**Background**

Data-centre technicians link optical modules and patch panels that stand close together in racks. They need a ready-made LC-LC duplex patch cord of OM3 multimode fibre: two fibres, one to send and one to receive, with a pair of plugs at each end. It is a commodity bought in bulk, so cost matters a great deal, but a poor connection costs the user more than the cord.

**Goals**

- Reach at least 2.4 m.
- Lose no more than 0.3 dB per connection.
- Plug in and release by hand, both plugs together, with at most 15 N from one thumb.
- Let a technician swap the two fibres over at one end by hand.
- Show which fibre is which at both ends, and carry a label on each leg.
- Keep the tips clean until use.

**Constraints**

- Volume: 500,000 cords a year.
- Ports to IEC 61754-20 and TIA-604-10: pitch 6.25 mm; plug frame 4.47 ±0.05 mm square; ferrule 1.249 mm. The catch lies 8.6 mm behind the nose. The ferrule tip stands 10.4 ±0.1 mm ahead of the catch when free and 9.9 mm when mated, pressed with 5 to 6 N. The latch shoulders let go after falling 1.1 mm.
- Neighbouring pairs sit at 14 mm centres.
- Plug and bend protection take no more than 55 mm from the nose.
- A 50 N pull on either leg must not reach the glass or free the plug.
- Indoor use, -40 to +75 °C, in damp air. Plastics should be UL 94 V-0.
- Ships in a 190 x 140 mm bag, with no bend tighter than 25 mm radius.
- The maker moulds and forms small precision parts and terminates fibre. Its presses cannot run the highest-temperature resins, nor fill thin walls with stiff-flowing ones.

---

**What the port leaves open**

The port fixes the plug's front: frame, shoulders, catch and ferrule. I am free behind the catch and inside the frame. Three loads matter: the spring force on the glass, a 50 N pull on one leg, and a thumb on the latches. The pull has to run through the cord's aramid yarn into the plug body, never through the fibre.

**Two plugs and a clip**

A single moulded duplex body would hold the 6.25 mm pitch with fewer pieces. It loses because its fibres could only be swapped by terminating them again. I make four equal plugs and join each pair with a clip.

A closed clip would have to be threaded on before the plugs are finished, and could not come off afterwards. So the clip is open below and snaps down over two finished plugs. Its openings are 4.43 mm wide on 4.47 mm bodies, so it hugs them without play. A key on each side of each plug sits in an upright groove and stops it sliding along.

The pair is 12.3 mm wide over the small tabs that stop the clip, which leaves 1.7 mm to the next pair at 14 mm centres.

**A ferrule that floats**

I buy the zirconia ferrule already pressed into a hexagonal brass barrel, held to ±0.03 mm from tip to cone. The barrel's cone rests in a seat in the housing, which centres it and sets the free position. The seat is held to 0.05 mm from the catch, so the tip stays within 0.08 mm.

Mating pushes the ferrule back 0.5 mm, the swing of the shoulders takes another 0.4 and end play 0.1. I allow 1.4 mm before the barrel meets the rear body.

The spring is 0.35 mm stainless wire, 2.35 mm outside, with 9 active coils. Its rate is 70,000 x 0.35⁴ / (8 x 2.0³ x 9) = 1.8 N/mm. It is 8.7 mm free and 6.2 mm fitted, so it gives 4.6 N at rest and 5.5 N mated. Wire of 0.30 mm at the same outside and free length would give only 2.7 N mated. At the stop the spring is 4.8 mm long; eleven turns with unground ends close at about 4.2 mm.

**The latch, and what to mould it in**

The latch is moulded with the housing, rooted near the nose and rising rearward. Its hinge is about 0.7 mm thick and 2.9 mm long, and points at the lower part of the catch, so that a pull loads it mostly as a strut. If the tail is pressed until it rests on the rear body, the latch has turned 18.5°. Taken wholly in the hinge, that is 0.35 x 0.323 / 2.9 = 3.9 % strain.

PEI suits the housing best: V-0, strong when hot and steady in damp air. These presses cannot run it, and PPSU and polycarbonate do not fill the walls here, which go down to 0.43 mm at the mouth. Polyamide fills them, but its growth in damp air would use up much of the ±0.05 mm on the frame. Acetal is springy and keeps its size, but it is not V-0, and its latch might yield under the 50 N pull. So I buy the housing ready-moulded in PEI, from a supplier whose presses can run it.

**One thumb for two latches**

Bare latch tails point back along the cord and would hook other cords when the plug is drawn out of a bundle. The clip therefore carries a trigger that rises from its back and arches forward over both tails, overlapping them by 1.6 mm. It is 9.8 mm wide against 8.55 mm across the tails. The thin part is 0.45 mm; under the thumb it thickens to 0.8 mm so that it bends in its leg and not in the pad. I estimate that it would lower an acetal latch's shoulders by 1.35 mm; those of the PEI latch may fall less.

The clip and rear body are V-0 polyamide 6. Neither has to hold the frame size inside the port.

**From yarn to housing**

The yarn is crimped between an aluminium sleeve and a nickel-plated brass post. A plastic post in one piece with the rear body would save a part, but it would creep under the crimp's squeeze. At its grooves the post has 2.0 mm² of metal, so 50 N gives 25 MPa. Its hexagon head bears on 1.9 mm² of the rear body, at 27 MPa.

The rear body snaps into the housing with two barbs, each 2.2 mm wide and engaged by 0.35 mm. With the spring's 5.5 N on top, their faces carry 55.5 / (2 x 2.2 x 0.35) = 36 MPa. A key on top lets it in one way up, through a slit that also lets the housing's sides spread over the barbs.

Behind the crimp, shrink tube ties the jacket to a barbed neck. A soft slotted boot, 28.6 mm long and tapering from 5.3 to 4.1 mm, spreads the bend.

**Telling the fibres apart**

Each cord has one yellow-tubed leg and one white. Yellow is on the left in one clip and on the right in the other, so each transmitter reaches the far receiver. A soft sleeve on every leg carries the label. A polyethylene cap grips each ferrule behind its polished tip.

**Making two million plugs a year**

At this volume hard tooling pays. Housing, rear body, clip, boot and cap are injection moulded, the housing by the supplier of PEI mouldings, with draft in the deep bores and every window and slot open to a tool half or slide. The rear body is moulded over its post. Post and sleeve are cold-headed from wire, which wastes little metal and suits their stepped round shapes; their grooves and barb are rolled. Springs are coiled and markers cut from extruded tube. Zipcord, flanged ferrules, PTFE guide tube, shrink tube, epoxy and ties are bought.

Assembly order:

1. Cut and split the zipcord. Thread on markers, boots, shrink tubes, sleeves, rear bodies and springs.
2. Push a guide tube on each barrel, then bond the fibre in the ferrule with heat-cured epoxy.
3. Seat barrel and spring in the housing and snap in the rear body.
4. Crimp the yarn, shrink the tube, then cleave, polish and inspect the tip.
5. Push the boots and markers home, measure the loss and fit the caps.
6. Clip the pairs with crossed polarity, using clips already conditioned in moist air, then coil and tie.

**Check against the brief**

- Reach: met. Seven turns averaging 364 mm plus 76 mm at each end make 2.70 m.
- Loss of 0.3 dB: to be tested on every cord.
- Port sizes: met as drawn. Tip 10.4 mm free, and 5.5 N at 9.9 mm, before the spring's tolerances: its drawing must hold 5 to 6 N at 5.7 mm long.
- Shoulders fall 1.1 mm: 1.35 mm estimated with an acetal latch, to be tested. The stiffer PEI latch bends the trigger more and may fall less. A port with unusually low ledges might not let go. If the fall is short, the trigger's thin tip must be stiffened.
- Thumb force: not shown to keep within 15 N. With an acetal latch I estimate 12 N on the middle of the ribs, but 16 N while the polyamide is still dry from the mould. The PEI latch is about a fifth stiffer and makes that at most 12 x 1.2 = 14.4 N, or 16 x 1.2 = 19.2 N with a dry clip, which misses. So the clips are conditioned in moist air before they are fitted. That is 4 % to spare on an estimate, and clips can dry out again, so the trigger's leg must be softened. The force, in both states, and the shoulders' fall are to be tested with this latch. Plugging in takes 2 x 1.8 x 3.4 = 12 N for the springs alone; the latches' drag is still to be added.
- Swapping fibres by hand: the clip comes off without tools; the effort is to be tested.
- Identification and labels: met, by tube colour and a marker on each leg.
- Clean tips: met against dust. Nothing is sealed against water.
- Spacing of pairs: met, 12.3 mm in 14.
- Length from the nose: met, 48.2 mm.
- Pull of 50 N: not shown when hot; to be tested, hot as well. The latch is the weak point. With the spring's push, direct stress is 55.5 / (3.3 x 0.69) = 24 MPa, but bending adds to it. I estimate 41 MPa if the port bears low on the catch and 78 MPa or more if it bears at the middle, which is past acetal's yield. PEI yields at about 105 MPa, which leaves a factor of at most 105 / 78 = 1.3; the bought housing costs more. Before release the latch must be worked out with PEI's yield at 75 °C, and the rear body's 36 and 27 MPa with moist polyamide's; whichever fails needs more section.
- Temperature and damp: to be tested. PEI too yields at less than its 105 MPa when hot, which bears on the latch.
- V-0: specified, not yet proven. The housing is PEI, where acetal would miss; clip, rear body, boot, cap, marker and shrink tube are ordered in V-0 grades. For the last three the price, and for all of them proof of the rating in such thin walls (0.43 mm in the housing, 0.45 mm in the trigger), are still to be asked; a grade without proof must be changed.
- Bag: size met, about 168 x 121 mm. Bend radius: met. The coil keeps to about 30 mm, and each yellow leg steps 2 mm sideways in the 18 mm behind its boot, at about 18² / (6 x 2) = 27 mm. A step over 17 mm would miss, at 17² / (6 x 2) = 24 mm. This leaves 9.5 mm for the marker.
- Volume: the processes suit 500,000 cords a year. Cost: not costed.

Two more points stay open. A thumb on the last rib alone strains the trigger by an estimated 3.9 % with an acetal latch, and by at most 3.9 x 1.2 = 4.7 % with the PEI one. Dry polyamide 6 yields at about 4 %, so that rib must go. A 15 N side pull on an unclipped plug puts an estimated 55 MPa in the rear body's spigot until its shoulder bears on the housing. Moist, the polyamide yields at about 45 MPa, so the spigot needs a thicker wall. A maker who can mould PEI can make the housing itself.

design.py (build123d, millimetres) builds the pieces and their assembly, and ends with product, the parts list, where each made piece names the folder of its shop programs. Its other words: bodies: what moves as one, the first standing still; joins: how the copies of a body hold; joints: a tree, each at 0 in the pose drawn; holds_by: the pair that keeps a setting, or hand, or load; loose: taken away before the rest moves; flexible: thin and springy; stops: copies that meet at the end of a range; followers: pushed along until they touch; springs: their two ends; cables: drawn only; order: each copy with the way it comes from, and how far; show: about six seconds of the product at work; set: formed after fitting; in_place: wound, tied or threaded where it sits; limbs: a latch, tab or flap that bends as part of its piece; yearly: how many are made in a year; spec: the ratings, loads, sizes and flows of such a product; tools: tool points with their payload; tolerances: datums, sizes and fits that matter, by piece.

FILE: design.py
"""LC-LC duplex OM3 patch cord, 2.7 m, coiled and tied."""
from math import cos, radians, sin, sqrt, tan

from build123d import *


# Each plug piece lies along x, with the plug's nose at 0, the cord toward +x and the latch up.
FORWARD = (Align.MIN, Align.CENTER, Align.CENTER)
DRAFT = 0.55
SLOPE = tan(radians(DRAFT))

# LC plug face to IEC 61754-20 and TIA-604-10
PITCH, FRAME, FRAME_R, NOSE_BORE, NOSE_DEPTH = 6.25, 4.47, 0.4, 3.1, 3.4
CATCH, EAR_W, EAR_TOP, ROOT_W, ROOT_TOP, LEVER_W = 8.6, 4.3, 5.05, 3.3, 3.4, 2.3
FERRULE_D, FERRULE_OUT, FERRULE_FACE, FIBRE_BORE = 1.249, 4.95, 0.7, 0.127
TIP, HALF = CATCH - 10.4, FRAME / 2

# Housing and latch
FRAME_END, LEAD, PLAY = 13.0, 0.3, 0.2  # the play between mouldings is twice their tolerance
WINDOW_X, WINDOW_END, WINDOW_H = 8.4, 9.7, 2.6  # sized for the rear body's barbs
ROOT_X, ROOT_END, HINGE_R, RAMP_X, EAR_H, UNDER_CATCH = 1.2, 3.8, 0.2, 6.5, 0.8, 4.1
HINGE_X, LATCH_T, RAMP_TOP = 3.6, 0.72, 4.2
KNEE_X, LATCH_END, LATCH_TOP, TAIL_T = 11.7, 14.2, 6.9, 1.2  # the lever's flat tail runs 1.6 under the trigger
LATCH_SWING = 18.5  # the tail goes down until it lies on the rear body
THROAT_D, BORE_D, SLIT_X, END_PLAY = 2.2, 3.5, 5.0, 0.1
GATE_X, GATE_W, GATE_SINK = 3.9, 1.0, 0.25

# Ferrule in its barrel, guide tube and spring
FERRULE_L, FUNNEL_D, FUNNEL_L, TRAVEL = 6.4, 0.6, 0.6, 1.4  # mating takes 0.5 of the travel, the ears' swing 0.4 and end play 0.1
BARREL_X, FERRULE_END = TIP + FERRULE_OUT, TIP + FERRULE_L
BUFFER_BORE, CONE_D, CONE_ANGLE, HEX, FLANGE_END = 0.95, 1.8, 30, 2.8, 5.6
STEM_D, STEM_END, BARREL_END, GUIDE_D, GUIDE_BORE, GUIDE_GRIP, GUIDE_END = 1.45, 7.5, 9.0, 1.4, 1.1, 0.08, 13.5
NIPPLE = [(STEM_END, 1.14), (7.75, 1.14), (7.9, 1.19), (8.75, 1.19), (BARREL_END, 1.16)]  # (x, diameter): the guide tube closes behind its barb
FIBRE_WAY = [(FERRULE_END, FUNNEL_D), (FERRULE_END + 0.4, BUFFER_BORE), (BARREL_END - 0.3, BUFFER_BORE), (BARREL_END, GUIDE_BORE)]  # cones lead the fibre in
WIRE, SPRING_D, COILS, SPRING_FREE, SPRING_END = 0.35, 2.35, 9, 8.7, 11.8  # 4.6 N at rest, 5.5 N mated
SPRING_FITTED = SPRING_END - FLANGE_END

# Rear body
TAB_OUT, TAB_H = 0.8, 1.0
SPIGOT_X, SPIGOT_D, POCKET_D, PASSAGE_D = FLANGE_END + TRAVEL, BORE_D - 0.06, SPRING_D + 0.15, 1.7
KEY_W, BARB, BARB_LAND = 1.0, 0.35, 0.25
RECESS_X, RECESS_END, RECESS_DEEP = 16.0, 17.8, 0.4

# Duplex clip
CLIP_X, CLIP_END, CLIP_WALL, CLIP_R = 14.2, 19.6, 0.75, 1.1
CLIP_BORE, INNER_LIP, OUTER_LIP, NOTCH_L = FRAME - 0.04, 0.4, 0.6, 1.1  # its sides spring, and hug the plugs without play
CLIP_H = FRAME + 2 * CLIP_WALL
CLIP_W = CLIP_H + PITCH
TRIGGER_X, TRIGGER_BACK, TRIGGER_W, TRIGGER_R = 12.6, CLIP_END - 0.35, 9.8, 2.1  # its tip, and the middle line of its leg and bend
TRIGGER_T, TRIGGER_GAP, TRIGGER_ROOT_R, TRIGGER_SWING = 0.45, 0.1, 0.4, 24.5
PAD_T, PAD_X, PAD_RAMP, PAD_R = 0.8, LATCH_END + END_PLAY, 1.0, 1.4  # the trigger's thumb pad, thickened from below
RIBS, RIB_R, RIB_H, RIB_FIRST, RIB_PITCH = 4, 0.25, 0.16, 1.7, 0.85

# Crimp post and sleeve
POST_X, POST_L, POST_D, POST_BORE, POST_LEAD, HEAD_AF, HEAD_L = 15.0, 10.0, 2.5, 1.5, 0.2, 2.8, 1.0
GROOVE_D, GROOVE_W, GROOVES = 2.2, 0.8, (22.0, 23.6)
SLEEVE_X, SLEEVE_D, SHOULDER_X, NECK_X, NECK_D, NECK_BORE, SLEEVE_END = CLIP_END + 0.2, 3.5, 25.2, 26.0, 2.6, 2.1, 28.2
NECK_BARB_X, NECK_BARB_D = 27.2, 2.75
OPEN_D, OPEN_BORE = 3.7, 2.8  # the sleeve before crimping
POST_END = POST_X + POST_L
SOCKET_END = POST_END + 0.1

# Boot
BOOT_L, BOOT_D, BOOT_TAIL_D, BOOT_STRAIGHT = 28.6, 5.3, 4.1, 6.0
BOOT_SEAT, BOOT_RING, BOOT_TAIL_BORE = SLEEVE_D - 0.15, 0.1, 2.9  # it grips the sleeve and clears the shrink tube
SLOTS, SLOT_W, BRIDGE = (17.2, 18.8, 22.0, 23.6), 0.5, 1.2
BOOT_END = CLIP_END + BOOT_L

# Dust cap
CAP_OUT, CAP_D, CAP_RIM_D, CAP_RIM, CAP_R = 4.1, 2.9, 4.1, 1.1, 0.35
CAP_IN, CAP_BORE, CAP_FLOOR, CAP_LEAD = 2.9, 1.24, TIP - 1.0, 0.6

# Zipcord, shrink tubes, markers and tie
CORD_D, ZIP = 2.0, 2.05
BUFFER_D, FIBRE_D = 0.9, 0.125
SHRINK_D, SHRINK_OUT, YELLOW_SAG = 2.7, 18.0, 2.0  # the yellow leg's step keeps to R27
MARKER_X, MARKER_D, MARKER_L = BOOT_END + SHRINK_OUT, 3.7, 9.5
MARKER_BORE, MARKER_LAP = 2.5, 3.0  # pushed over the end of the shrink tube
TIE_D, TIE_R, TIE_TAIL = 0.8, 1.5, (-5.8, 2.2, 0.5)
TIE_LOOP = [(-37.6, 9.2), (-37.3, 0.4), (-56.2, 0.4), (-54.8, 3.6), (-51.4, 6.7), (-46.0, 8.7), (-41.5, 9.2)]  # (y, z) round the bundle

# The coil round its oval eye, nowhere bent below the fibre's R30: a row is a turn, anticlockwise from the tie in eighths, as (out from the eye, height) of the zipcord's web
EYE_X, EYE_Y, EYE_A, EYE_B = 3.5, 2.3, 56, 40
COIL = [
    [(10.5, 6.2), (12.5, 5.7), (16.5, 5.6), (19.5, 5.5), (15.5, 5.5), (16, 7), (7.5, 7.5), (1, 7.5)],
    [(2.7, 7.7), (4, 7.4), (5.5, 5.5), (8.5, 5.5), (6.5, 5.5), (7, 5), (4.5, 5), (4.5, 5.3)],
    [(4.2, 5.7), (7.5, 5.4), (11.7, 5.3), (13.5, 5.5), (11, 5.5), (14, 4.8), (12.5, 4), (11, 3.3)],
    [(7.2, 3.7), (13, 3.3), (16, 3.2), (17, 3.2), (13.5, 3.2), (10.5, 3), (7, 3), (5, 3.2)],
    [(2.7, 3.8), (3, 3.1), (1.2, 2.5), (4.5, 2.5), (2, 2), (2.7, 1.5), (0.3, 1), (2.5, 1.1)],
    [(2.5, 1.8), (8.5, 1.1), (9.5, 1), (9, 1), (6.3, 1), (7.6, 1), (10, 1), (11, 1.1)],
    [(7, 1.8), (17, 1.1), (20.2, 1), (21.5, 1), (17.5, 1), (18.5, 1), (19.7, 1), (15.3, 1)],
]
ON_EDGE = {(4, 1): 25, (4, 2): 75, (4, 3): 40}  # (turn, eighth): degrees that the zipcord is rolled there


def across(x):
    return Plane.YZ.offset(x)


def turned(outline):
    """The round body of an outline of (x, radius)."""
    with BuildSketch(mode=Mode.PRIVATE) as half:
        Polygon(*outline, align=None)
    return revolve(half.sketch, Axis.X, mode=Mode.PRIVATE)


def cone_x(d):
    """Where the barrel's cone, and its seat, have this diameter."""
    return BARREL_X + (d - CONE_D) / 2 / tan(radians(CONE_ANGLE))


def stretched(inside, d, bore):
    """The outside of a tube of d x bore that lies on this outline of (x, radius): it keeps its section."""
    return [(x, sqrt(r ** 2 + (d ** 2 - bore ** 2) / 4)) for x, r in inside]


def nose_core():
    return turned([(0, 0), (0, NOSE_BORE / 2 + NOSE_DEPTH * SLOPE), (NOSE_DEPTH, NOSE_BORE / 2), (NOSE_DEPTH, 0)])


def bore_r(x):
    """The housing's bore widens toward its mouth."""
    return BORE_D / 2 + (x - SPIGOT_X) * SLOPE


def housing_core():
    # Cone seat, hexagon and bore; one slit under the latch takes the key and lets the sides spread over the barbs
    step, mouth, half = SPIGOT_X - PLAY, FRAME_END - END_PLAY, (KEY_W + PLAY) / 2
    with BuildPart() as core:
        with BuildSketch(across(NOSE_DEPTH)):
            RegularPolygon((HEX + PLAY) / 2, 6, major_radius=False)
        extrude(amount=step - NOSE_DEPTH)
        add(turned([(NOSE_DEPTH, 0), (NOSE_DEPTH, THROAT_D / 2), (cone_x(THROAT_D), THROAT_D / 2), (cone_x(BORE_D), BORE_D / 2),
                    (step, BORE_D / 2), (step, 0)]), mode=Mode.INTERSECT)
        add(turned([(step, 0), (step, bore_r(step)), (mouth, bore_r(mouth)), (mouth, 0)]))
        with BuildSketch():
            Polygon((SLIT_X, -half), (mouth, -half - 0.08), (mouth, half + 0.08), (SLIT_X, half), align=None)
        extrude(amount=HALF)
    return core.part


def make_housing():
    ramp, hinge, tail = (RAMP_X, RAMP_TOP), (HINGE_X, HALF + 2 * HINGE_R), LATCH_TOP - TAIL_T
    with BuildPart() as housing:
        with BuildSketch(across(0)):
            RectangleRounded(FRAME, FRAME, FRAME_R)
        extrude(amount=FRAME_END - END_PLAY)
        chamfer(housing.faces().sort_by(Axis.X)[0].edges(), LEAD)
        with BuildSketch(Plane.XZ) as latch:
            with BuildLine():
                Polyline((HINGE_X, HALF), (ROOT_X, HALF), (ROOT_X, ROOT_TOP), (ROOT_END, ROOT_TOP), ramp, (CATCH, EAR_TOP), (KNEE_X, LATCH_TOP),
                         (LATCH_END, LATCH_TOP), (LATCH_END, tail), (KNEE_X + TAIL_T, tail), (CATCH, UNDER_CATCH), (RAMP_X, RAMP_TOP - LATCH_T), hinge)
                ThreePointArc(hinge, (HINGE_X - HINGE_R, HALF + HINGE_R), (HINGE_X, HALF))
            make_face()
            fillet([v for v in latch.vertices() if v.X in (ROOT_X, LATCH_END) and v.Y > HALF], LEAD)
            fillet([v for v in latch.vertices() if v.X in (ROOT_END, KNEE_X, KNEE_X + TAIL_T)], 2)
        extrude(amount=ROOT_W / 2, both=True)
        with Locations((CATCH, 0, HALF + LATCH_TOP / 2)), GridLocations(0, LEVER_W + ROOT_W, 1, 2):  # the lever is narrower behind the catch
            Box(FRAME_END, ROOT_W, LATCH_TOP, align=FORWARD, mode=Mode.SUBTRACT)
        with BuildSketch(Plane.XZ):  # the ears ride under the port's ledges and catch behind them
            Polygon(ramp, (CATCH, EAR_TOP - EAR_H), (CATCH, EAR_TOP), align=None)
        extrude(amount=EAR_W / 2, both=True)
        with BuildSketch(Plane.XZ):  # the gate's stub stays in this recess, clear of the port's floor
            with Locations((GATE_X, GATE_SINK / 2 - HALF)):
                Trapezoid(GATE_W + 2 * GATE_SINK, GATE_SINK, 45)
        extrude(amount=HALF, both=True, mode=Mode.SUBTRACT)
        add([nose_core(), housing_core()], mode=Mode.SUBTRACT)
        with BuildSketch(Plane.XZ), Locations((WINDOW_X, 0)):
            RectangleRounded(WINDOW_END - WINDOW_X, WINDOW_H, PLAY, align=FORWARD[:2])
        extrude(amount=HALF, both=True, mode=Mode.SUBTRACT)
    return housing.part


def post_room():
    """The post's skin: its hexagon head keys it in the rear body against pull and twist, and two grooves hold the yarn."""
    r, root, half = POST_D / 2, GROOVE_D / 2, GROOVE_W / 2
    grooves = [(at + x, y) for at in GROOVES for x, y in ((-half, r), (-half, root), (half, root), (half, r))]
    with BuildPart() as skin:
        add(turned([(POST_X, 0), (POST_X, r), *grooves, (POST_END - POST_LEAD, r), (POST_END, r - POST_LEAD), (POST_END, 0)]))
        with BuildSketch(across(POST_X)):
            RegularPolygon(HEAD_AF / 2, 6, major_radius=False)
        extrude(amount=HEAD_L)
    return skin.part


def make_crimp_post():
    with BuildPart() as post:
        add(post_room())
        with Locations(across(POST_END)):
            Hole(POST_BORE / 2)
    return post.part


def pocket_core():
    # Spring pocket and the passage to the post
    return turned([(SPIGOT_X, 0), (SPIGOT_X, POCKET_D / 2 + (SPRING_END - SPIGOT_X) * SLOPE), (SPRING_END, POCKET_D / 2),
                   (SPRING_END, PASSAGE_D / 2 + (POST_X - SPRING_END) * SLOPE), (POST_X, PASSAGE_D / 2), (POST_X, 0)])


def make_rear_body():
    r, crest = SPIGOT_D / 2, bore_r(WINDOW_END)
    with BuildPart() as body:
        with Locations((0, BARB, 0)):  # two barbs, curved like the housing's bore
            add(turned([(WINDOW_X, 0), (WINDOW_X, r - BARB - 0.05), (WINDOW_END - BARB_LAND, crest), (WINDOW_END, crest), (WINDOW_END, 0)]))
        Box(2 * FRAME_END, FRAME, WINDOW_H - 2 * PLAY, mode=Mode.INTERSECT)
        mirror(about=Plane.XZ)
        # The spigot's mouth stops the barrel; under a side pull its shoulder comes to bear on the housing
        add(turned([(SPIGOT_X, 0), (SPIGOT_X, r - 0.1), (SPIGOT_X + LEAD, r), (FRAME_END, r + (FRAME_END - SPIGOT_X) * SLOPE), (FRAME_END, 0)]))
        with Locations((SPIGOT_X + LEAD, 0, HALF / 2)):  # the key lets it in one way up
            Box(FRAME_END - SPIGOT_X - LEAD, KEY_W, HALF, align=FORWARD)
        with BuildSketch(across(FRAME_END)):
            RectangleRounded(FRAME, FRAME, FRAME_R)
        extrude(amount=CLIP_END - FRAME_END)
        chamfer(body.faces().sort_by(Axis.X)[-1].edges(), LEAD)
        with BuildSketch(Plane.XZ):  # the tabs that stop the clip
            with Locations((FRAME_END, TAB_H / 2 - HALF)):
                RectangleRounded(CLIP_X - FRAME_END, TAB_H, 0.25, align=FORWARD[:2])
        extrude(amount=HALF + TAB_OUT, both=True)
        with Locations((RECESS_X, 0, 0)), GridLocations(0, FRAME, 1, 2):  # upright grooves for the clip's keys
            Box(RECESS_END - RECESS_X, 2 * RECESS_DEEP, FRAME, align=FORWARD, mode=Mode.SUBTRACT)
        add([pocket_core(), post_room()], mode=Mode.SUBTRACT)
    return body.part


def clip_bores():
    with BuildSketch(mode=Mode.PRIVATE) as bores:
        with GridLocations(PITCH, 0, 2, 1):
            RectangleRounded(CLIP_BORE, CLIP_BORE, FRAME_R)
    return bores.sketch


def trigger_line(out=0):
    """Up the trigger's leg and forward to its tip, with draft on both; out: beyond its middle line."""
    back, top = TRIGGER_BACK + out, LATCH_TOP + TRIGGER_GAP + TRIGGER_T / 2 + out
    return FilletPolyline((back, HALF + LEAD), (back - 0.05, top - 0.07), (TRIGGER_X + TRIGGER_T / 2, top), radius=TRIGGER_R + out, mode=Mode.PRIVATE)


def trigger_underside():
    """Behind the latch tails it steps down into a stiff pad, which doesn't bow under the thumb; it has draft toward the tip."""
    thin, step = trigger_line(-TRIGGER_T / 2), PAD_T - TRIGGER_T
    root, tip = thin @ 0, thin @ 1
    corners = [(x, tip.Y - down - (x - tip.X) * SLOPE) for x, down in ((root.X - 0.05, step), (PAD_X + PAD_RAMP, step), (PAD_X, 0))]
    return FilletPolyline(root, *corners, tip, radius=PAD_R, mode=Mode.PRIVATE)


def make_duplex_clip():
    over, under = trigger_line(TRIGGER_T / 2), trigger_underside()
    inner, outer, lip = PITCH / 2 - HALF + INNER_LIP, PITCH / 2 + HALF - OUTER_LIP, -HALF - PLAY
    with BuildPart() as clip:
        with BuildSketch(across(CLIP_END)):
            RectangleRounded(CLIP_W, CLIP_H, CLIP_R)
        extrude(amount=CLIP_END - CLIP_X, dir=(-1, 0, 0), taper=DRAFT)
        with BuildSketch(Plane.XZ):  # the ribbed trigger arches over both latch tails, and stays behind the port's mouth when pressed
            with BuildLine():
                add([over, under])
                TangentArc(over @ 1, under @ 1, tangent=over % 1)
                Line(over @ 0, under @ 0)
            make_face()
            foot, bend = over.vertices().sort_by(Axis.Y)[:2]  # the leg's back runs out flush with the clip's, without a notch
            Polygon(foot, (CLIP_END, CLIP_H / 2), bend, align=None)
            ribs = [1 - (RIB_FIRST + k * RIB_PITCH) / over.length for k in range(RIBS)]
            with Locations(*[over @ at + (over % at).rotate(Axis.Z, 90) * (RIB_R - RIB_H) for at in ribs]):
                Circle(RIB_R)
        extrude(amount=TRIGGER_W / 2, both=True)
        fillet(clip.edges().filter_by(Axis.Y).sort_by_distance((TRIGGER_BACK - TRIGGER_T / 2, 0, CLIP_H / 2))[0], TRIGGER_ROOT_R)
        with BuildSketch(across(CLIP_X)):  # open below: it snaps down over two finished plugs, and comes off to change polarity
            Polygon((inner, 0), (inner, lip), (inner - 1, lip - 1.2), (outer + 1, lip - 1.2), (outer, lip), (outer, 0), align=None)
            mirror(about=Plane.YZ)
            add(clip_bores())
        extrude(amount=CLIP_END - CLIP_X, mode=Mode.SUBTRACT)
        with BuildSketch(across(RECESS_X + PLAY)):  # a key on each side of each plug takes the pull
            add(clip_bores())
            with GridLocations(PITCH, 0, 2, 1):
                Rectangle(FRAME - 2 * RECESS_DEEP + 0.1, FRAME, mode=Mode.SUBTRACT)
        extrude(amount=RECESS_END - RECESS_X - 2 * PLAY)
        with Locations((CLIP_X, 0, HALF)), GridLocations(0, PITCH, 1, 2):  # the latch tails go down into these notches
            Box(NOTCH_L, LEVER_W + 2 * LEAD, CLIP_H / 2, align=FORWARD, mode=Mode.SUBTRACT)
    return clip.part


def make_ferrule():
    # The polished tip is a dome of radius 7 to 25, drawn flat
    r = FERRULE_D / 2
    with BuildPart() as ferrule:
        add(turned([(TIP, FIBRE_BORE / 2), (TIP, FERRULE_FACE / 2), (TIP + 0.45, r), (FERRULE_END - 0.1, r), (FERRULE_END, r - 0.1),
                    (FERRULE_END, FUNNEL_D / 2), (FERRULE_END - FUNNEL_L, FIBRE_BORE / 2)]))
    return ferrule.part


def make_barrel():
    with BuildPart() as barrel:
        with BuildSketch(across(BARREL_X)):
            RegularPolygon(HEX / 2, 6, major_radius=False)
        extrude(amount=BARREL_END - BARREL_X)
        outline = [(BARREL_X, FERRULE_D), (BARREL_X, CONE_D), (cone_x(BORE_D), BORE_D), (FLANGE_END, BORE_D), (FLANGE_END, STEM_D), (STEM_END, STEM_D),
                   *NIPPLE, *FIBRE_WAY[::-1], (FERRULE_END, FERRULE_D)]
        add(turned([(x, d / 2) for x, d in outline]), mode=Mode.INTERSECT)
    return barrel.part


def make_epoxy():
    with BuildPart() as epoxy:
        add(turned([(FERRULE_END - FUNNEL_L, 0), (FERRULE_END - FUNNEL_L, FIBRE_BORE / 2), *[(x, d / 2) for x, d in FIBRE_WAY], (BARREL_END, 0)]))
    return epoxy.part


def tube(plane, d, bore, length):
    with BuildPart() as part:
        with BuildSketch(plane):
            Circle(d / 2)
            Circle(bore / 2, mode=Mode.SUBTRACT)
        extrude(amount=length)
    return part.part


def make_guide_tube():
    """As fitted: it is stretched over the barb, and presses on it."""
    nipple, free = [(x, d / 2) for x, d in NIPPLE], [(x, GUIDE_BORE / 2) for x in (BARREL_END + LEAD, GUIDE_END)]
    with BuildPart() as guide:
        add(turned([*[(x, r - GUIDE_GRIP / 2) for x, r in nipple], *free, *stretched(nipple + free, GUIDE_D, GUIDE_BORE)[::-1]]))
    return guide.part


def make_spring():
    # The coil is drawn as the tube that it fills
    return tube(Plane.XY, SPRING_D, SPRING_D - 2 * WIRE, SPRING_FITTED)


def make_marker():
    return tube(across(0), MARKER_D, MARKER_BORE, MARKER_L)


def neck(out):
    """The outline of the crimp sleeve's neck, or one that lies further out."""
    return [(x, d / 2 + out) for x, d in ((NECK_X, NECK_D), (NECK_BARB_X, NECK_D), (NECK_BARB_X, NECK_BARB_D), (SLEEVE_END, NECK_D))]


def sleeve(inside, outside):
    """The crimp sleeve, from the inner and outer outline of its wide end; the neck's barb holds the shrink tube."""
    with BuildPart() as part:
        add(turned([*outside, *neck(0), (SLEEVE_END, NECK_BORE / 2), (NECK_X - LEAD, NECK_BORE / 2), *inside[::-1]]))
    return part.part

def make_crimp_sleeve():
    """As crimped: two beads press the yarn into the post's grooves."""
    # The yarn between sleeve and post is not drawn
    def skin(r, end):
        sink, half = (POST_D - GROOVE_D) / 2, GROOVE_W / 2
        beads = [(at + x, r - dip) for at in GROOVES for x, dip in ((-half, 0), (sink - half, sink), (half - sink, sink), (half, 0))]
        return [(SLEEVE_X, r), *beads, (end, r)]
    return sleeve(skin(POST_D / 2, SOCKET_END), skin(SLEEVE_D / 2, SHOULDER_X))

def make_shrink_tube(sag):
    """As shrunk on the sleeve's neck and the jacket; behind the boot it curves by sag toward the other leg."""
    on_neck, on_jacket = neck(-0.01), [(SLEEVE_END + 1.5, CORD_D / 2), (BOOT_END, CORD_D / 2)]
    with BuildPart() as shrink:
        add(turned([*on_neck, *on_jacket, *stretched([on_neck[0], *on_neck[2:], *on_jacket], SHRINK_D, CORD_D)[::-1]]))
        with BuildLine():
            Spline((BOOT_END, 0), (MARKER_X, sag), tangents=((1, 0), (1, 0)))
            Line((MARKER_X, sag), (MARKER_X + MARKER_LAP, sag))
        with BuildSketch(across(BOOT_END)):
            Circle(SHRINK_D / 2)
            Circle(CORD_D / 2, mode=Mode.SUBTRACT)
        sweep()
    return shrink.part


def boot_core():
    # Two rings sit in the sleeve's crimp beads
    r, half = BOOT_SEAT / 2, GROOVE_W / 2
    rings = [(at + x, r - dip) for at in GROOVES for x, dip in ((-half, 0), (0, BOOT_RING), (half, 0))]
    return turned([(CLIP_END, 0), (CLIP_END, r + LEAD), (CLIP_END + 2 * LEAD, r), *rings, (SLEEVE_END, r), (BOOT_END, BOOT_TAIL_BORE / 2), (BOOT_END, 0)])


def make_boot():
    with BuildPart() as boot:
        add(turned([(CLIP_END, 0), (CLIP_END, BOOT_D / 2), (CLIP_END + BOOT_STRAIGHT, BOOT_D / 2), (BOOT_END, BOOT_TAIL_D / 2), (BOOT_END, 0)]))
        fillet(boot.faces().filter_by(Axis.X).edges(), 0.25)
        add(boot_core(), mode=Mode.SUBTRACT)
        for k, at in enumerate(SLOTS):  # each pair of slots is square to the last
            with BuildSketch(across(CLIP_END + at)):
                Circle(BOOT_D)
                Rectangle(BRIDGE, 3 * BOOT_D, rotation=90 * k, mode=Mode.SUBTRACT)
            extrude(amount=SLOT_W / 2, both=True, mode=Mode.SUBTRACT)
    return boot.part


def make_dust_cap():
    rim = CAP_RIM - CAP_OUT
    taper = (CAP_IN - rim) * SLOPE
    with BuildPart() as cap:
        add(turned([(-CAP_OUT, 0), (-CAP_OUT, CAP_RIM_D / 2), (rim, CAP_RIM_D / 2), (rim, CAP_D / 2 + taper), (CAP_IN, CAP_D / 2 - taper), (CAP_IN, 0)]))
        end, shoulder, _ = cap.edges().filter_by(GeomType.CIRCLE).group_by(Axis.X)
        fillet([end[0], shoulder.sort_by(SortBy.RADIUS)[0]], CAP_R)
        grip = CAP_IN - CAP_LEAD  # the plain bore narrows with its draft, and wedges on the ferrule behind the polished tip
        add(turned([(CAP_FLOOR, 0), (CAP_FLOOR, CAP_BORE / 2 - (grip - CAP_FLOOR) * SLOPE), (grip, CAP_BORE / 2), (CAP_IN, CAP_BORE / 2 + 0.2), (CAP_IN, 0)]), mode=Mode.SUBTRACT)
    return cap.part


def make_twist_tie():
    """Two wraps round the bundle; the ends are twisted together."""
    lay, (y, z) = TIE_D + 0.05, TIE_LOOP[0]
    corners = [*TIE_LOOP, *TIE_LOOP, TIE_LOOP[0]]
    tail = Plane((2 * lay, y - TIE_D / 2, z - 0.1), z_dir=TIE_TAIL)
    with BuildPart() as tie:
        with BuildLine():
            wire = FilletPolyline(*[(lay * (k / len(TIE_LOOP) - 0.5), *at) for k, at in enumerate(corners)], radius=TIE_R)
        with BuildSketch(Plane(wire @ 0, z_dir=wire % 0)):
            Circle(TIE_D / 2)
        sweep()
        with BuildSketch(tail, mode=Mode.PRIVATE) as pair:
            with GridLocations(0.7 * TIE_D, 0, 2, 1):
                Circle(TIE_D / 2)
        add(Solid.extrude_linear_with_rotation(pair.sketch.face(), tail.origin, Vector(TIE_TAIL), 540))
    return tie.part


LEFT = Pos(-66.0, -51.3) * Rot(Z=3.3) * Rot(Y=-2) * Pos(-CLIP_X, 0, CLIP_H / 2)
RIGHT = Pos(60.2, -52.9) * Rot(Z=178) * Rot(Y=1.2) * Pos(-CLIP_END, 0, CLIP_H / 2)
PLUGS = [end * Pos(0, side * PITCH / 2) for end, side in ((LEFT, 1), (LEFT, -1), (RIGHT, -1), (RIGHT, 1))]
LEGS = [PLUGS[0] * Rot(X=125), *PLUGS[1:]]
SAGS = [YELLOW_SAG, 0, YELLOW_SAG, 0]


def point(place, x, y=0, z=0):
    return (place * Pos(x, y, z)).position


def way(place, x=1, y=0, z=0):
    return point(place, x, y, z) - place.position


def leg(k):
    """One leg of the zipcord, yellow (0) or white (1), from the left crimp post round the coil to the right one."""
    left, right = ([["cord", point(LEGS[n], x, sag), way(LEGS[n], sense)]
                    for x, sag in ((POST_END, 0), (BOOT_END, 0), (MARKER_X, SAGS[n]), (MARKER_X + MARKER_L, SAGS[n]))]
                   for n, sense in ((k, 1), (k + 2, -1)))
    places, side = [], (k - 0.5) * ZIP
    for turn, row in enumerate(COIL):
        for eighth, (out, height) in enumerate(row):
            angle, roll = radians(45 * eighth), radians(ON_EDGE.get((turn, eighth), 0))
            out += side * cos(roll)
            places.append(Vector(EYE_X + (EYE_A + out) * sin(angle), EYE_Y - (EYE_B + out) * cos(angle), height + side * sin(roll)))
    (_, start, off), (_, end, on), steps = left[-1], right[-1], 2 * len(places)
    coil = Edge.make_spline([start, *places[1:], end], [off, on], scale=False)
    return [*left, *[["cord", coil @ (i / steps), coil % (i / steps)] for i in range(1, steps)], *right[::-1]]


def copies(piece, places=PLUGS):
    return [at * piece for at in places]


if __name__ == "__main__":
    assembly = Compound(children=[
        *copies(make_housing()),  # Housing
        *copies(make_rear_body()),  # Rear body
        *copies(make_crimp_post()),  # Crimp post
        *copies(make_ferrule()),  # Ferrule
        *copies(make_barrel()),  # Barrel
        *copies(make_epoxy()),  # Epoxy
        *copies(make_guide_tube()),  # Guide tube
        *copies(make_spring(), [at * Pos(FLANGE_END) * Rot(Y=90) for at in PLUGS]),  # Spring
        *copies(make_crimp_sleeve()),  # Crimp sleeve
        *copies(make_shrink_tube(YELLOW_SAG), LEGS[::2]),  # Yellow shrink tube
        *copies(make_shrink_tube(0), LEGS[1::2]),  # White shrink tube
        *copies(make_boot()),  # Boot
        *copies(make_dust_cap()),  # Dust cap
        *copies(make_duplex_clip(), [LEFT, RIGHT]),  # Duplex clip
        *copies(make_marker(), [at * Pos(MARKER_X, sag) for at, sag in zip(LEGS, SAGS)]),  # Marker
        Location() * make_twist_tie(),  # Twist tie-1
    ])

BEIGE, IVORY, AQUA = "#979f80 plastic", "#dcdfcb plastic", "#45d2bb plastic"
FLANGED_FERRULE = "LC multimode zirconia ferrule 1.25 x 6.4 with hexagon flange, tip to cone +-0.03"
EACH = list(enumerate(PLUGS, 1))
END = {n: (n + 1) // 2 for n, _ in EACH}
SHRINK = {n: f"{'Yellow' if n % 2 else 'White'} shrink tube-{END[n]}" for n, _ in EACH}


def put(name, at, travel, sense=1):
    return {"put": [name], "from": way(at, sense), "travel": travel}


def plug_steps(n, at):
    return [{"group": f"ferrule {n}", "steps": [{"put": [f"Barrel-{n}", f"Ferrule-{n}"]}, put(f"Guide tube-{n}", at, 3), {"put": [f"Epoxy-{n}"], "in_place": "poured"}]},
            {"group": f"rear {n}", "steps": [{"put": [f"Crimp post-{n}"]}, put(f"Rear body-{n}", at, 6, -1)]},
            {"group": f"plug {n}", "steps": [{"put": [f"Housing-{n}"]}, put(f"@ferrule {n}", at, 16), put(f"Spring-{n}", at, 10), put(f"@rear {n}", at, 9),
                                             put(f"Crimp sleeve-{n}", at, 6), put(SHRINK[n], at, 4), put(f"Boot-{n}", at, 50),
                                             put(f"Marker-{n}", at, MARKER_LAP + 0.5), put(f"Dust cap-{n}", at, 6, -1)]}]


def end_steps(e):
    pair = [(n, at) for n, at in EACH if END[n] == e]
    return [*[step for n, at in pair for step in plug_steps(n, at)],
            {"group": f"end {e}", "steps": [{"put": [f"Duplex clip-{e}"]}, *[{"put": [f"@plug {n}"], "from": way(at, 0, 0, -1), "travel": 12} for n, at in pair]]},
            {"put": [f"@end {e}"], "from": [0, 0, 1], "travel": 12}]


def move(joint, count, to, seconds):
    return {"move": {f"{joint} {n + 1}": to for n in range(count)}, "seconds": seconds}


product = {
    "name": "LC-LC duplex OM3 patch cord",
    "yearly": 500000,
    "pieces": {
        "Housing": {"folder": "housing", "material": "PEI", "finish": BEIGE},  # bought ready-moulded to this shape
        "Rear body": {"folder": "rear_body", "material": "PA6 V0", "finish": BEIGE},
        "Duplex clip": {"folder": "duplex_clip", "material": "PA6 V0", "finish": BEIGE},
        "Boot": {"folder": "boot", "material": "TPE", "finish": IVORY},  # a V-0 grade
        "Dust cap": {"folder": "dust_cap", "material": "LDPE", "finish": IVORY},  # a V-0 grade
        "Crimp post": {"folder": "crimp_post", "material": "brass C260", "finish": "nickel"},
        "Crimp sleeve": {"folder": "crimp_sleeve", "material": "aluminium 6061-T4", "finish": "aluminium", "set": True},
        "Spring": {"folder": "spring", "material": "stainless steel 304", "finish": "stainless steel"},  # hard-drawn spring wire
        "Marker": {"folder": "marker", "material": "TPE", "finish": "#dfe8e6 plastic"},  # a V-0 grade
        "Ferrule": {"bought": FLANGED_FERRULE, "material": "ceramic", "finish": "white plastic", "grams": 0.045},
        "Barrel": {"bought": FLANGED_FERRULE, "material": "brass", "finish": "nickel", "grams": 0.11},
        "Epoxy": {"bought": "two-part heat-cured epoxy resin", "material": "epoxy", "finish": "#b5651d plastic", "grams": 0.004},
        "Guide tube": {"bought": "PTFE tubing 1.4 x 1.1", "material": "PTFE", "finish": "white plastic", "grams": 0.01, "flexible": True},
        "Yellow shrink tube": {"bought": "heat-shrink tubing 3.2 2:1, wall 0.4, UL 94 V-0, yellow", "material": "polyolefin", "finish": "#d2cc1e plastic", "grams": 0.11, "flexible": True},
        "White shrink tube": {"bought": "heat-shrink tubing 3.2 2:1, wall 0.4, UL 94 V-0, white", "material": "polyolefin", "finish": "#e4e7e0 plastic", "grams": 0.11, "flexible": True},
        "Twist tie": {"bought": "twist tie, coated iron wire 0.8 x 110", "material": "steel", "finish": "white plastic", "grams": 0.2, "flexible": True},
    },
    # The catch is the datum along the plug. The seat is gauged at the step that its core also forms: that 0.05 and the bought
    # ferrule's 0.03 keep the tip within 0.1 of its 10.4
    "tolerances": {"Housing": {"datums": [[ROOT_X, 0, -HALF], [ROOT_X, -HALF, 0], [CATCH, EAR_W / 2 - PLAY, EAR_TOP - EAR_H / 2]],
                               "features": [{"at": [ROOT_X, HALF, 0], "place": 0.05}, {"at": [ROOT_X / 2, 0, HALF], "place": 0.05},
                                            {"at": [0, NOSE_BORE / 2, NOSE_BORE / 2], "place": 0.1}, {"at": [SPIGOT_X - PLAY, 0, -(HEX + PLAY + BORE_D) / 4], "place": 0.05}]},
                   "Dust cap": {"features": [{"at": [0, 0, 0], "size": [-0.04, 0.025]}]}},
    "bodies": {"cord": [],
               **{f"ferrule {n}": [f"Ferrule-{n}", f"Barrel-{n}", f"Guide tube-{n}", f"Epoxy-{n}"] for n, _ in EACH},
               **{f"cap {n}": [f"Dust cap-{n}"] for n, _ in EACH}},
    "joins": [join for n, _ in EACH for join in (
        [f"Ferrule-{n}", f"Barrel-{n}", "press"], [f"Guide tube-{n}", f"Barrel-{n}", "press"],
        [f"Epoxy-{n}", f"Barrel-{n}", "glue"], [f"Epoxy-{n}", f"Ferrule-{n}", "glue"],
        [f"Rear body-{n}", f"Crimp post-{n}", "overmould"], [f"Housing-{n}", f"Rear body-{n}", "snap"], [f"Duplex clip-{END[n]}", f"Rear body-{n}", "snap"],
        [f"Crimp sleeve-{n}", f"Crimp post-{n}", "crimp"], [SHRINK[n], f"Crimp sleeve-{n}", "press"],
        [f"Boot-{n}", f"Crimp sleeve-{n}", "press"], [f"Marker-{n}", SHRINK[n], "press"])],
    # Off its seat a ferrule also floats 0.1 sideways and turns 8 degrees each way in its hexagon
    "joints": [joint for n, at in EACH for joint in (
        {"name": f"ferrule {n}", "type": "slide", "on": "cord", "moves": f"ferrule {n}", "at": point(at, BARREL_X), "axis": way(at), "range": [0, TRAVEL]},
        {"name": f"cap {n}", "type": "slide", "on": f"ferrule {n}", "moves": f"cap {n}", "at": point(at, 0), "axis": way(at, -1), "range": [0, 10],
         "loose": True, "holds_by": [f"Dust cap-{n}", f"Ferrule-{n}"]})],
    # Latches and triggers bend along their length, not about one line; a port also presses the latches down without the trigger
    "limbs": [*[{"name": f"latch {n}", "of": f"Housing-{n}", "box": [[HINGE_X, -HALF, HALF + HINGE_R], [CLIP_END, HALF, 10]],
                 "at": point(at, HINGE_X, 0, (HALF + 2 * HINGE_R + ROOT_TOP) / 2), "axis": way(at, 0, 1), "range": [0, LATCH_SWING]} for n, at in EACH],
              *[{"name": f"trigger {e}", "of": f"Duplex clip-{e}", "box": [[CATCH, -CLIP_W / 2, CLIP_H / 2 + TRIGGER_ROOT_R], [CLIP_END, CLIP_W / 2, 10]],
                 "at": point(at, TRIGGER_BACK, 0, CLIP_H / 2 + TRIGGER_ROOT_R), "axis": way(at, 0, -1), "range": [0, TRIGGER_SWING]} for e, at in ((1, LEFT), (2, RIGHT))]],
    "followers": [{"joint": f"latch {n}", "between": [f"latch {n}", f"trigger {END[n]}"], "toward": -1} for n, _ in EACH],
    "stops": [stop for n, _ in EACH for stop in (
        {"joint": f"ferrule {n}", "at": 0, "between": [f"Barrel-{n}", f"Housing-{n}"]},
        {"joint": f"ferrule {n}", "at": TRAVEL, "between": [f"Barrel-{n}", f"Rear body-{n}"]},
        {"joint": f"latch {n}", "at": LATCH_SWING, "between": [f"latch {n}", f"Rear body-{n}"]})],
    "springs": [{"copy": f"Spring-{n}", "from": [f"ferrule {n}", point(at, FLANGE_END)], "to": ["cord", point(at, SPRING_END)]} for n, at in EACH],
    # The bought 50/125 OM3 zipcord: its two jackets, and in each plug the buffer and the bare fibre that runs on to the ferrule's tip.
    # The web that joins the jackets and the aramid yarn inside them are not drawn
    "cables": [*[{"d": CORD_D, "finish": AQUA, "through": leg(k)} for k in (0, 1)],
               *[{"d": BUFFER_D, "finish": "white plastic", "through": [[f"ferrule {n}", point(at, BARREL_END), way(at)], ["cord", point(at, POST_END), way(at)]]} for n, at in EACH],
               *[{"d": FIBRE_D, "finish": "clear", "through": [[f"ferrule {n}", point(at, x), way(at)] for x in (TIP, BARREL_END)]} for n, at in EACH]],
    # The rear body is moulded over its post, not pushed on. Markers, boots, shrink tubes, sleeves, rear bodies and springs are threaded
    # on the cord before the fibres are bonded, and slid forward afterwards; the tips are polished and tested before caps and clip go on
    "order": [*end_steps(2), *end_steps(1), {"put": ["Twist tie-1"], "in_place": "tied"}],
    "show": [move("cap", 4, 10, 1.2), move("ferrule", 4, TRAVEL, 0.8), move("trigger", 2, TRIGGER_SWING, 1),
             move("ferrule", 4, 0, 0.8), move("trigger", 2, 0, 1), move("cap", 4, 0, 1.2)],
    "spec": {"mates": [["Housing-1", "LC duplex plug"], ["Housing-3", "LC duplex plug"]],
             "swap": {"pull": way(LEFT), "grip": "Duplex clip-1", "release": "trigger 1", "tools": False},
             "loads": [{"on": "Crimp sleeve-1", "newtons": 50, "way": way(LEFT)}],
             "watts": 0, "celsius": [-40, 75]},
}
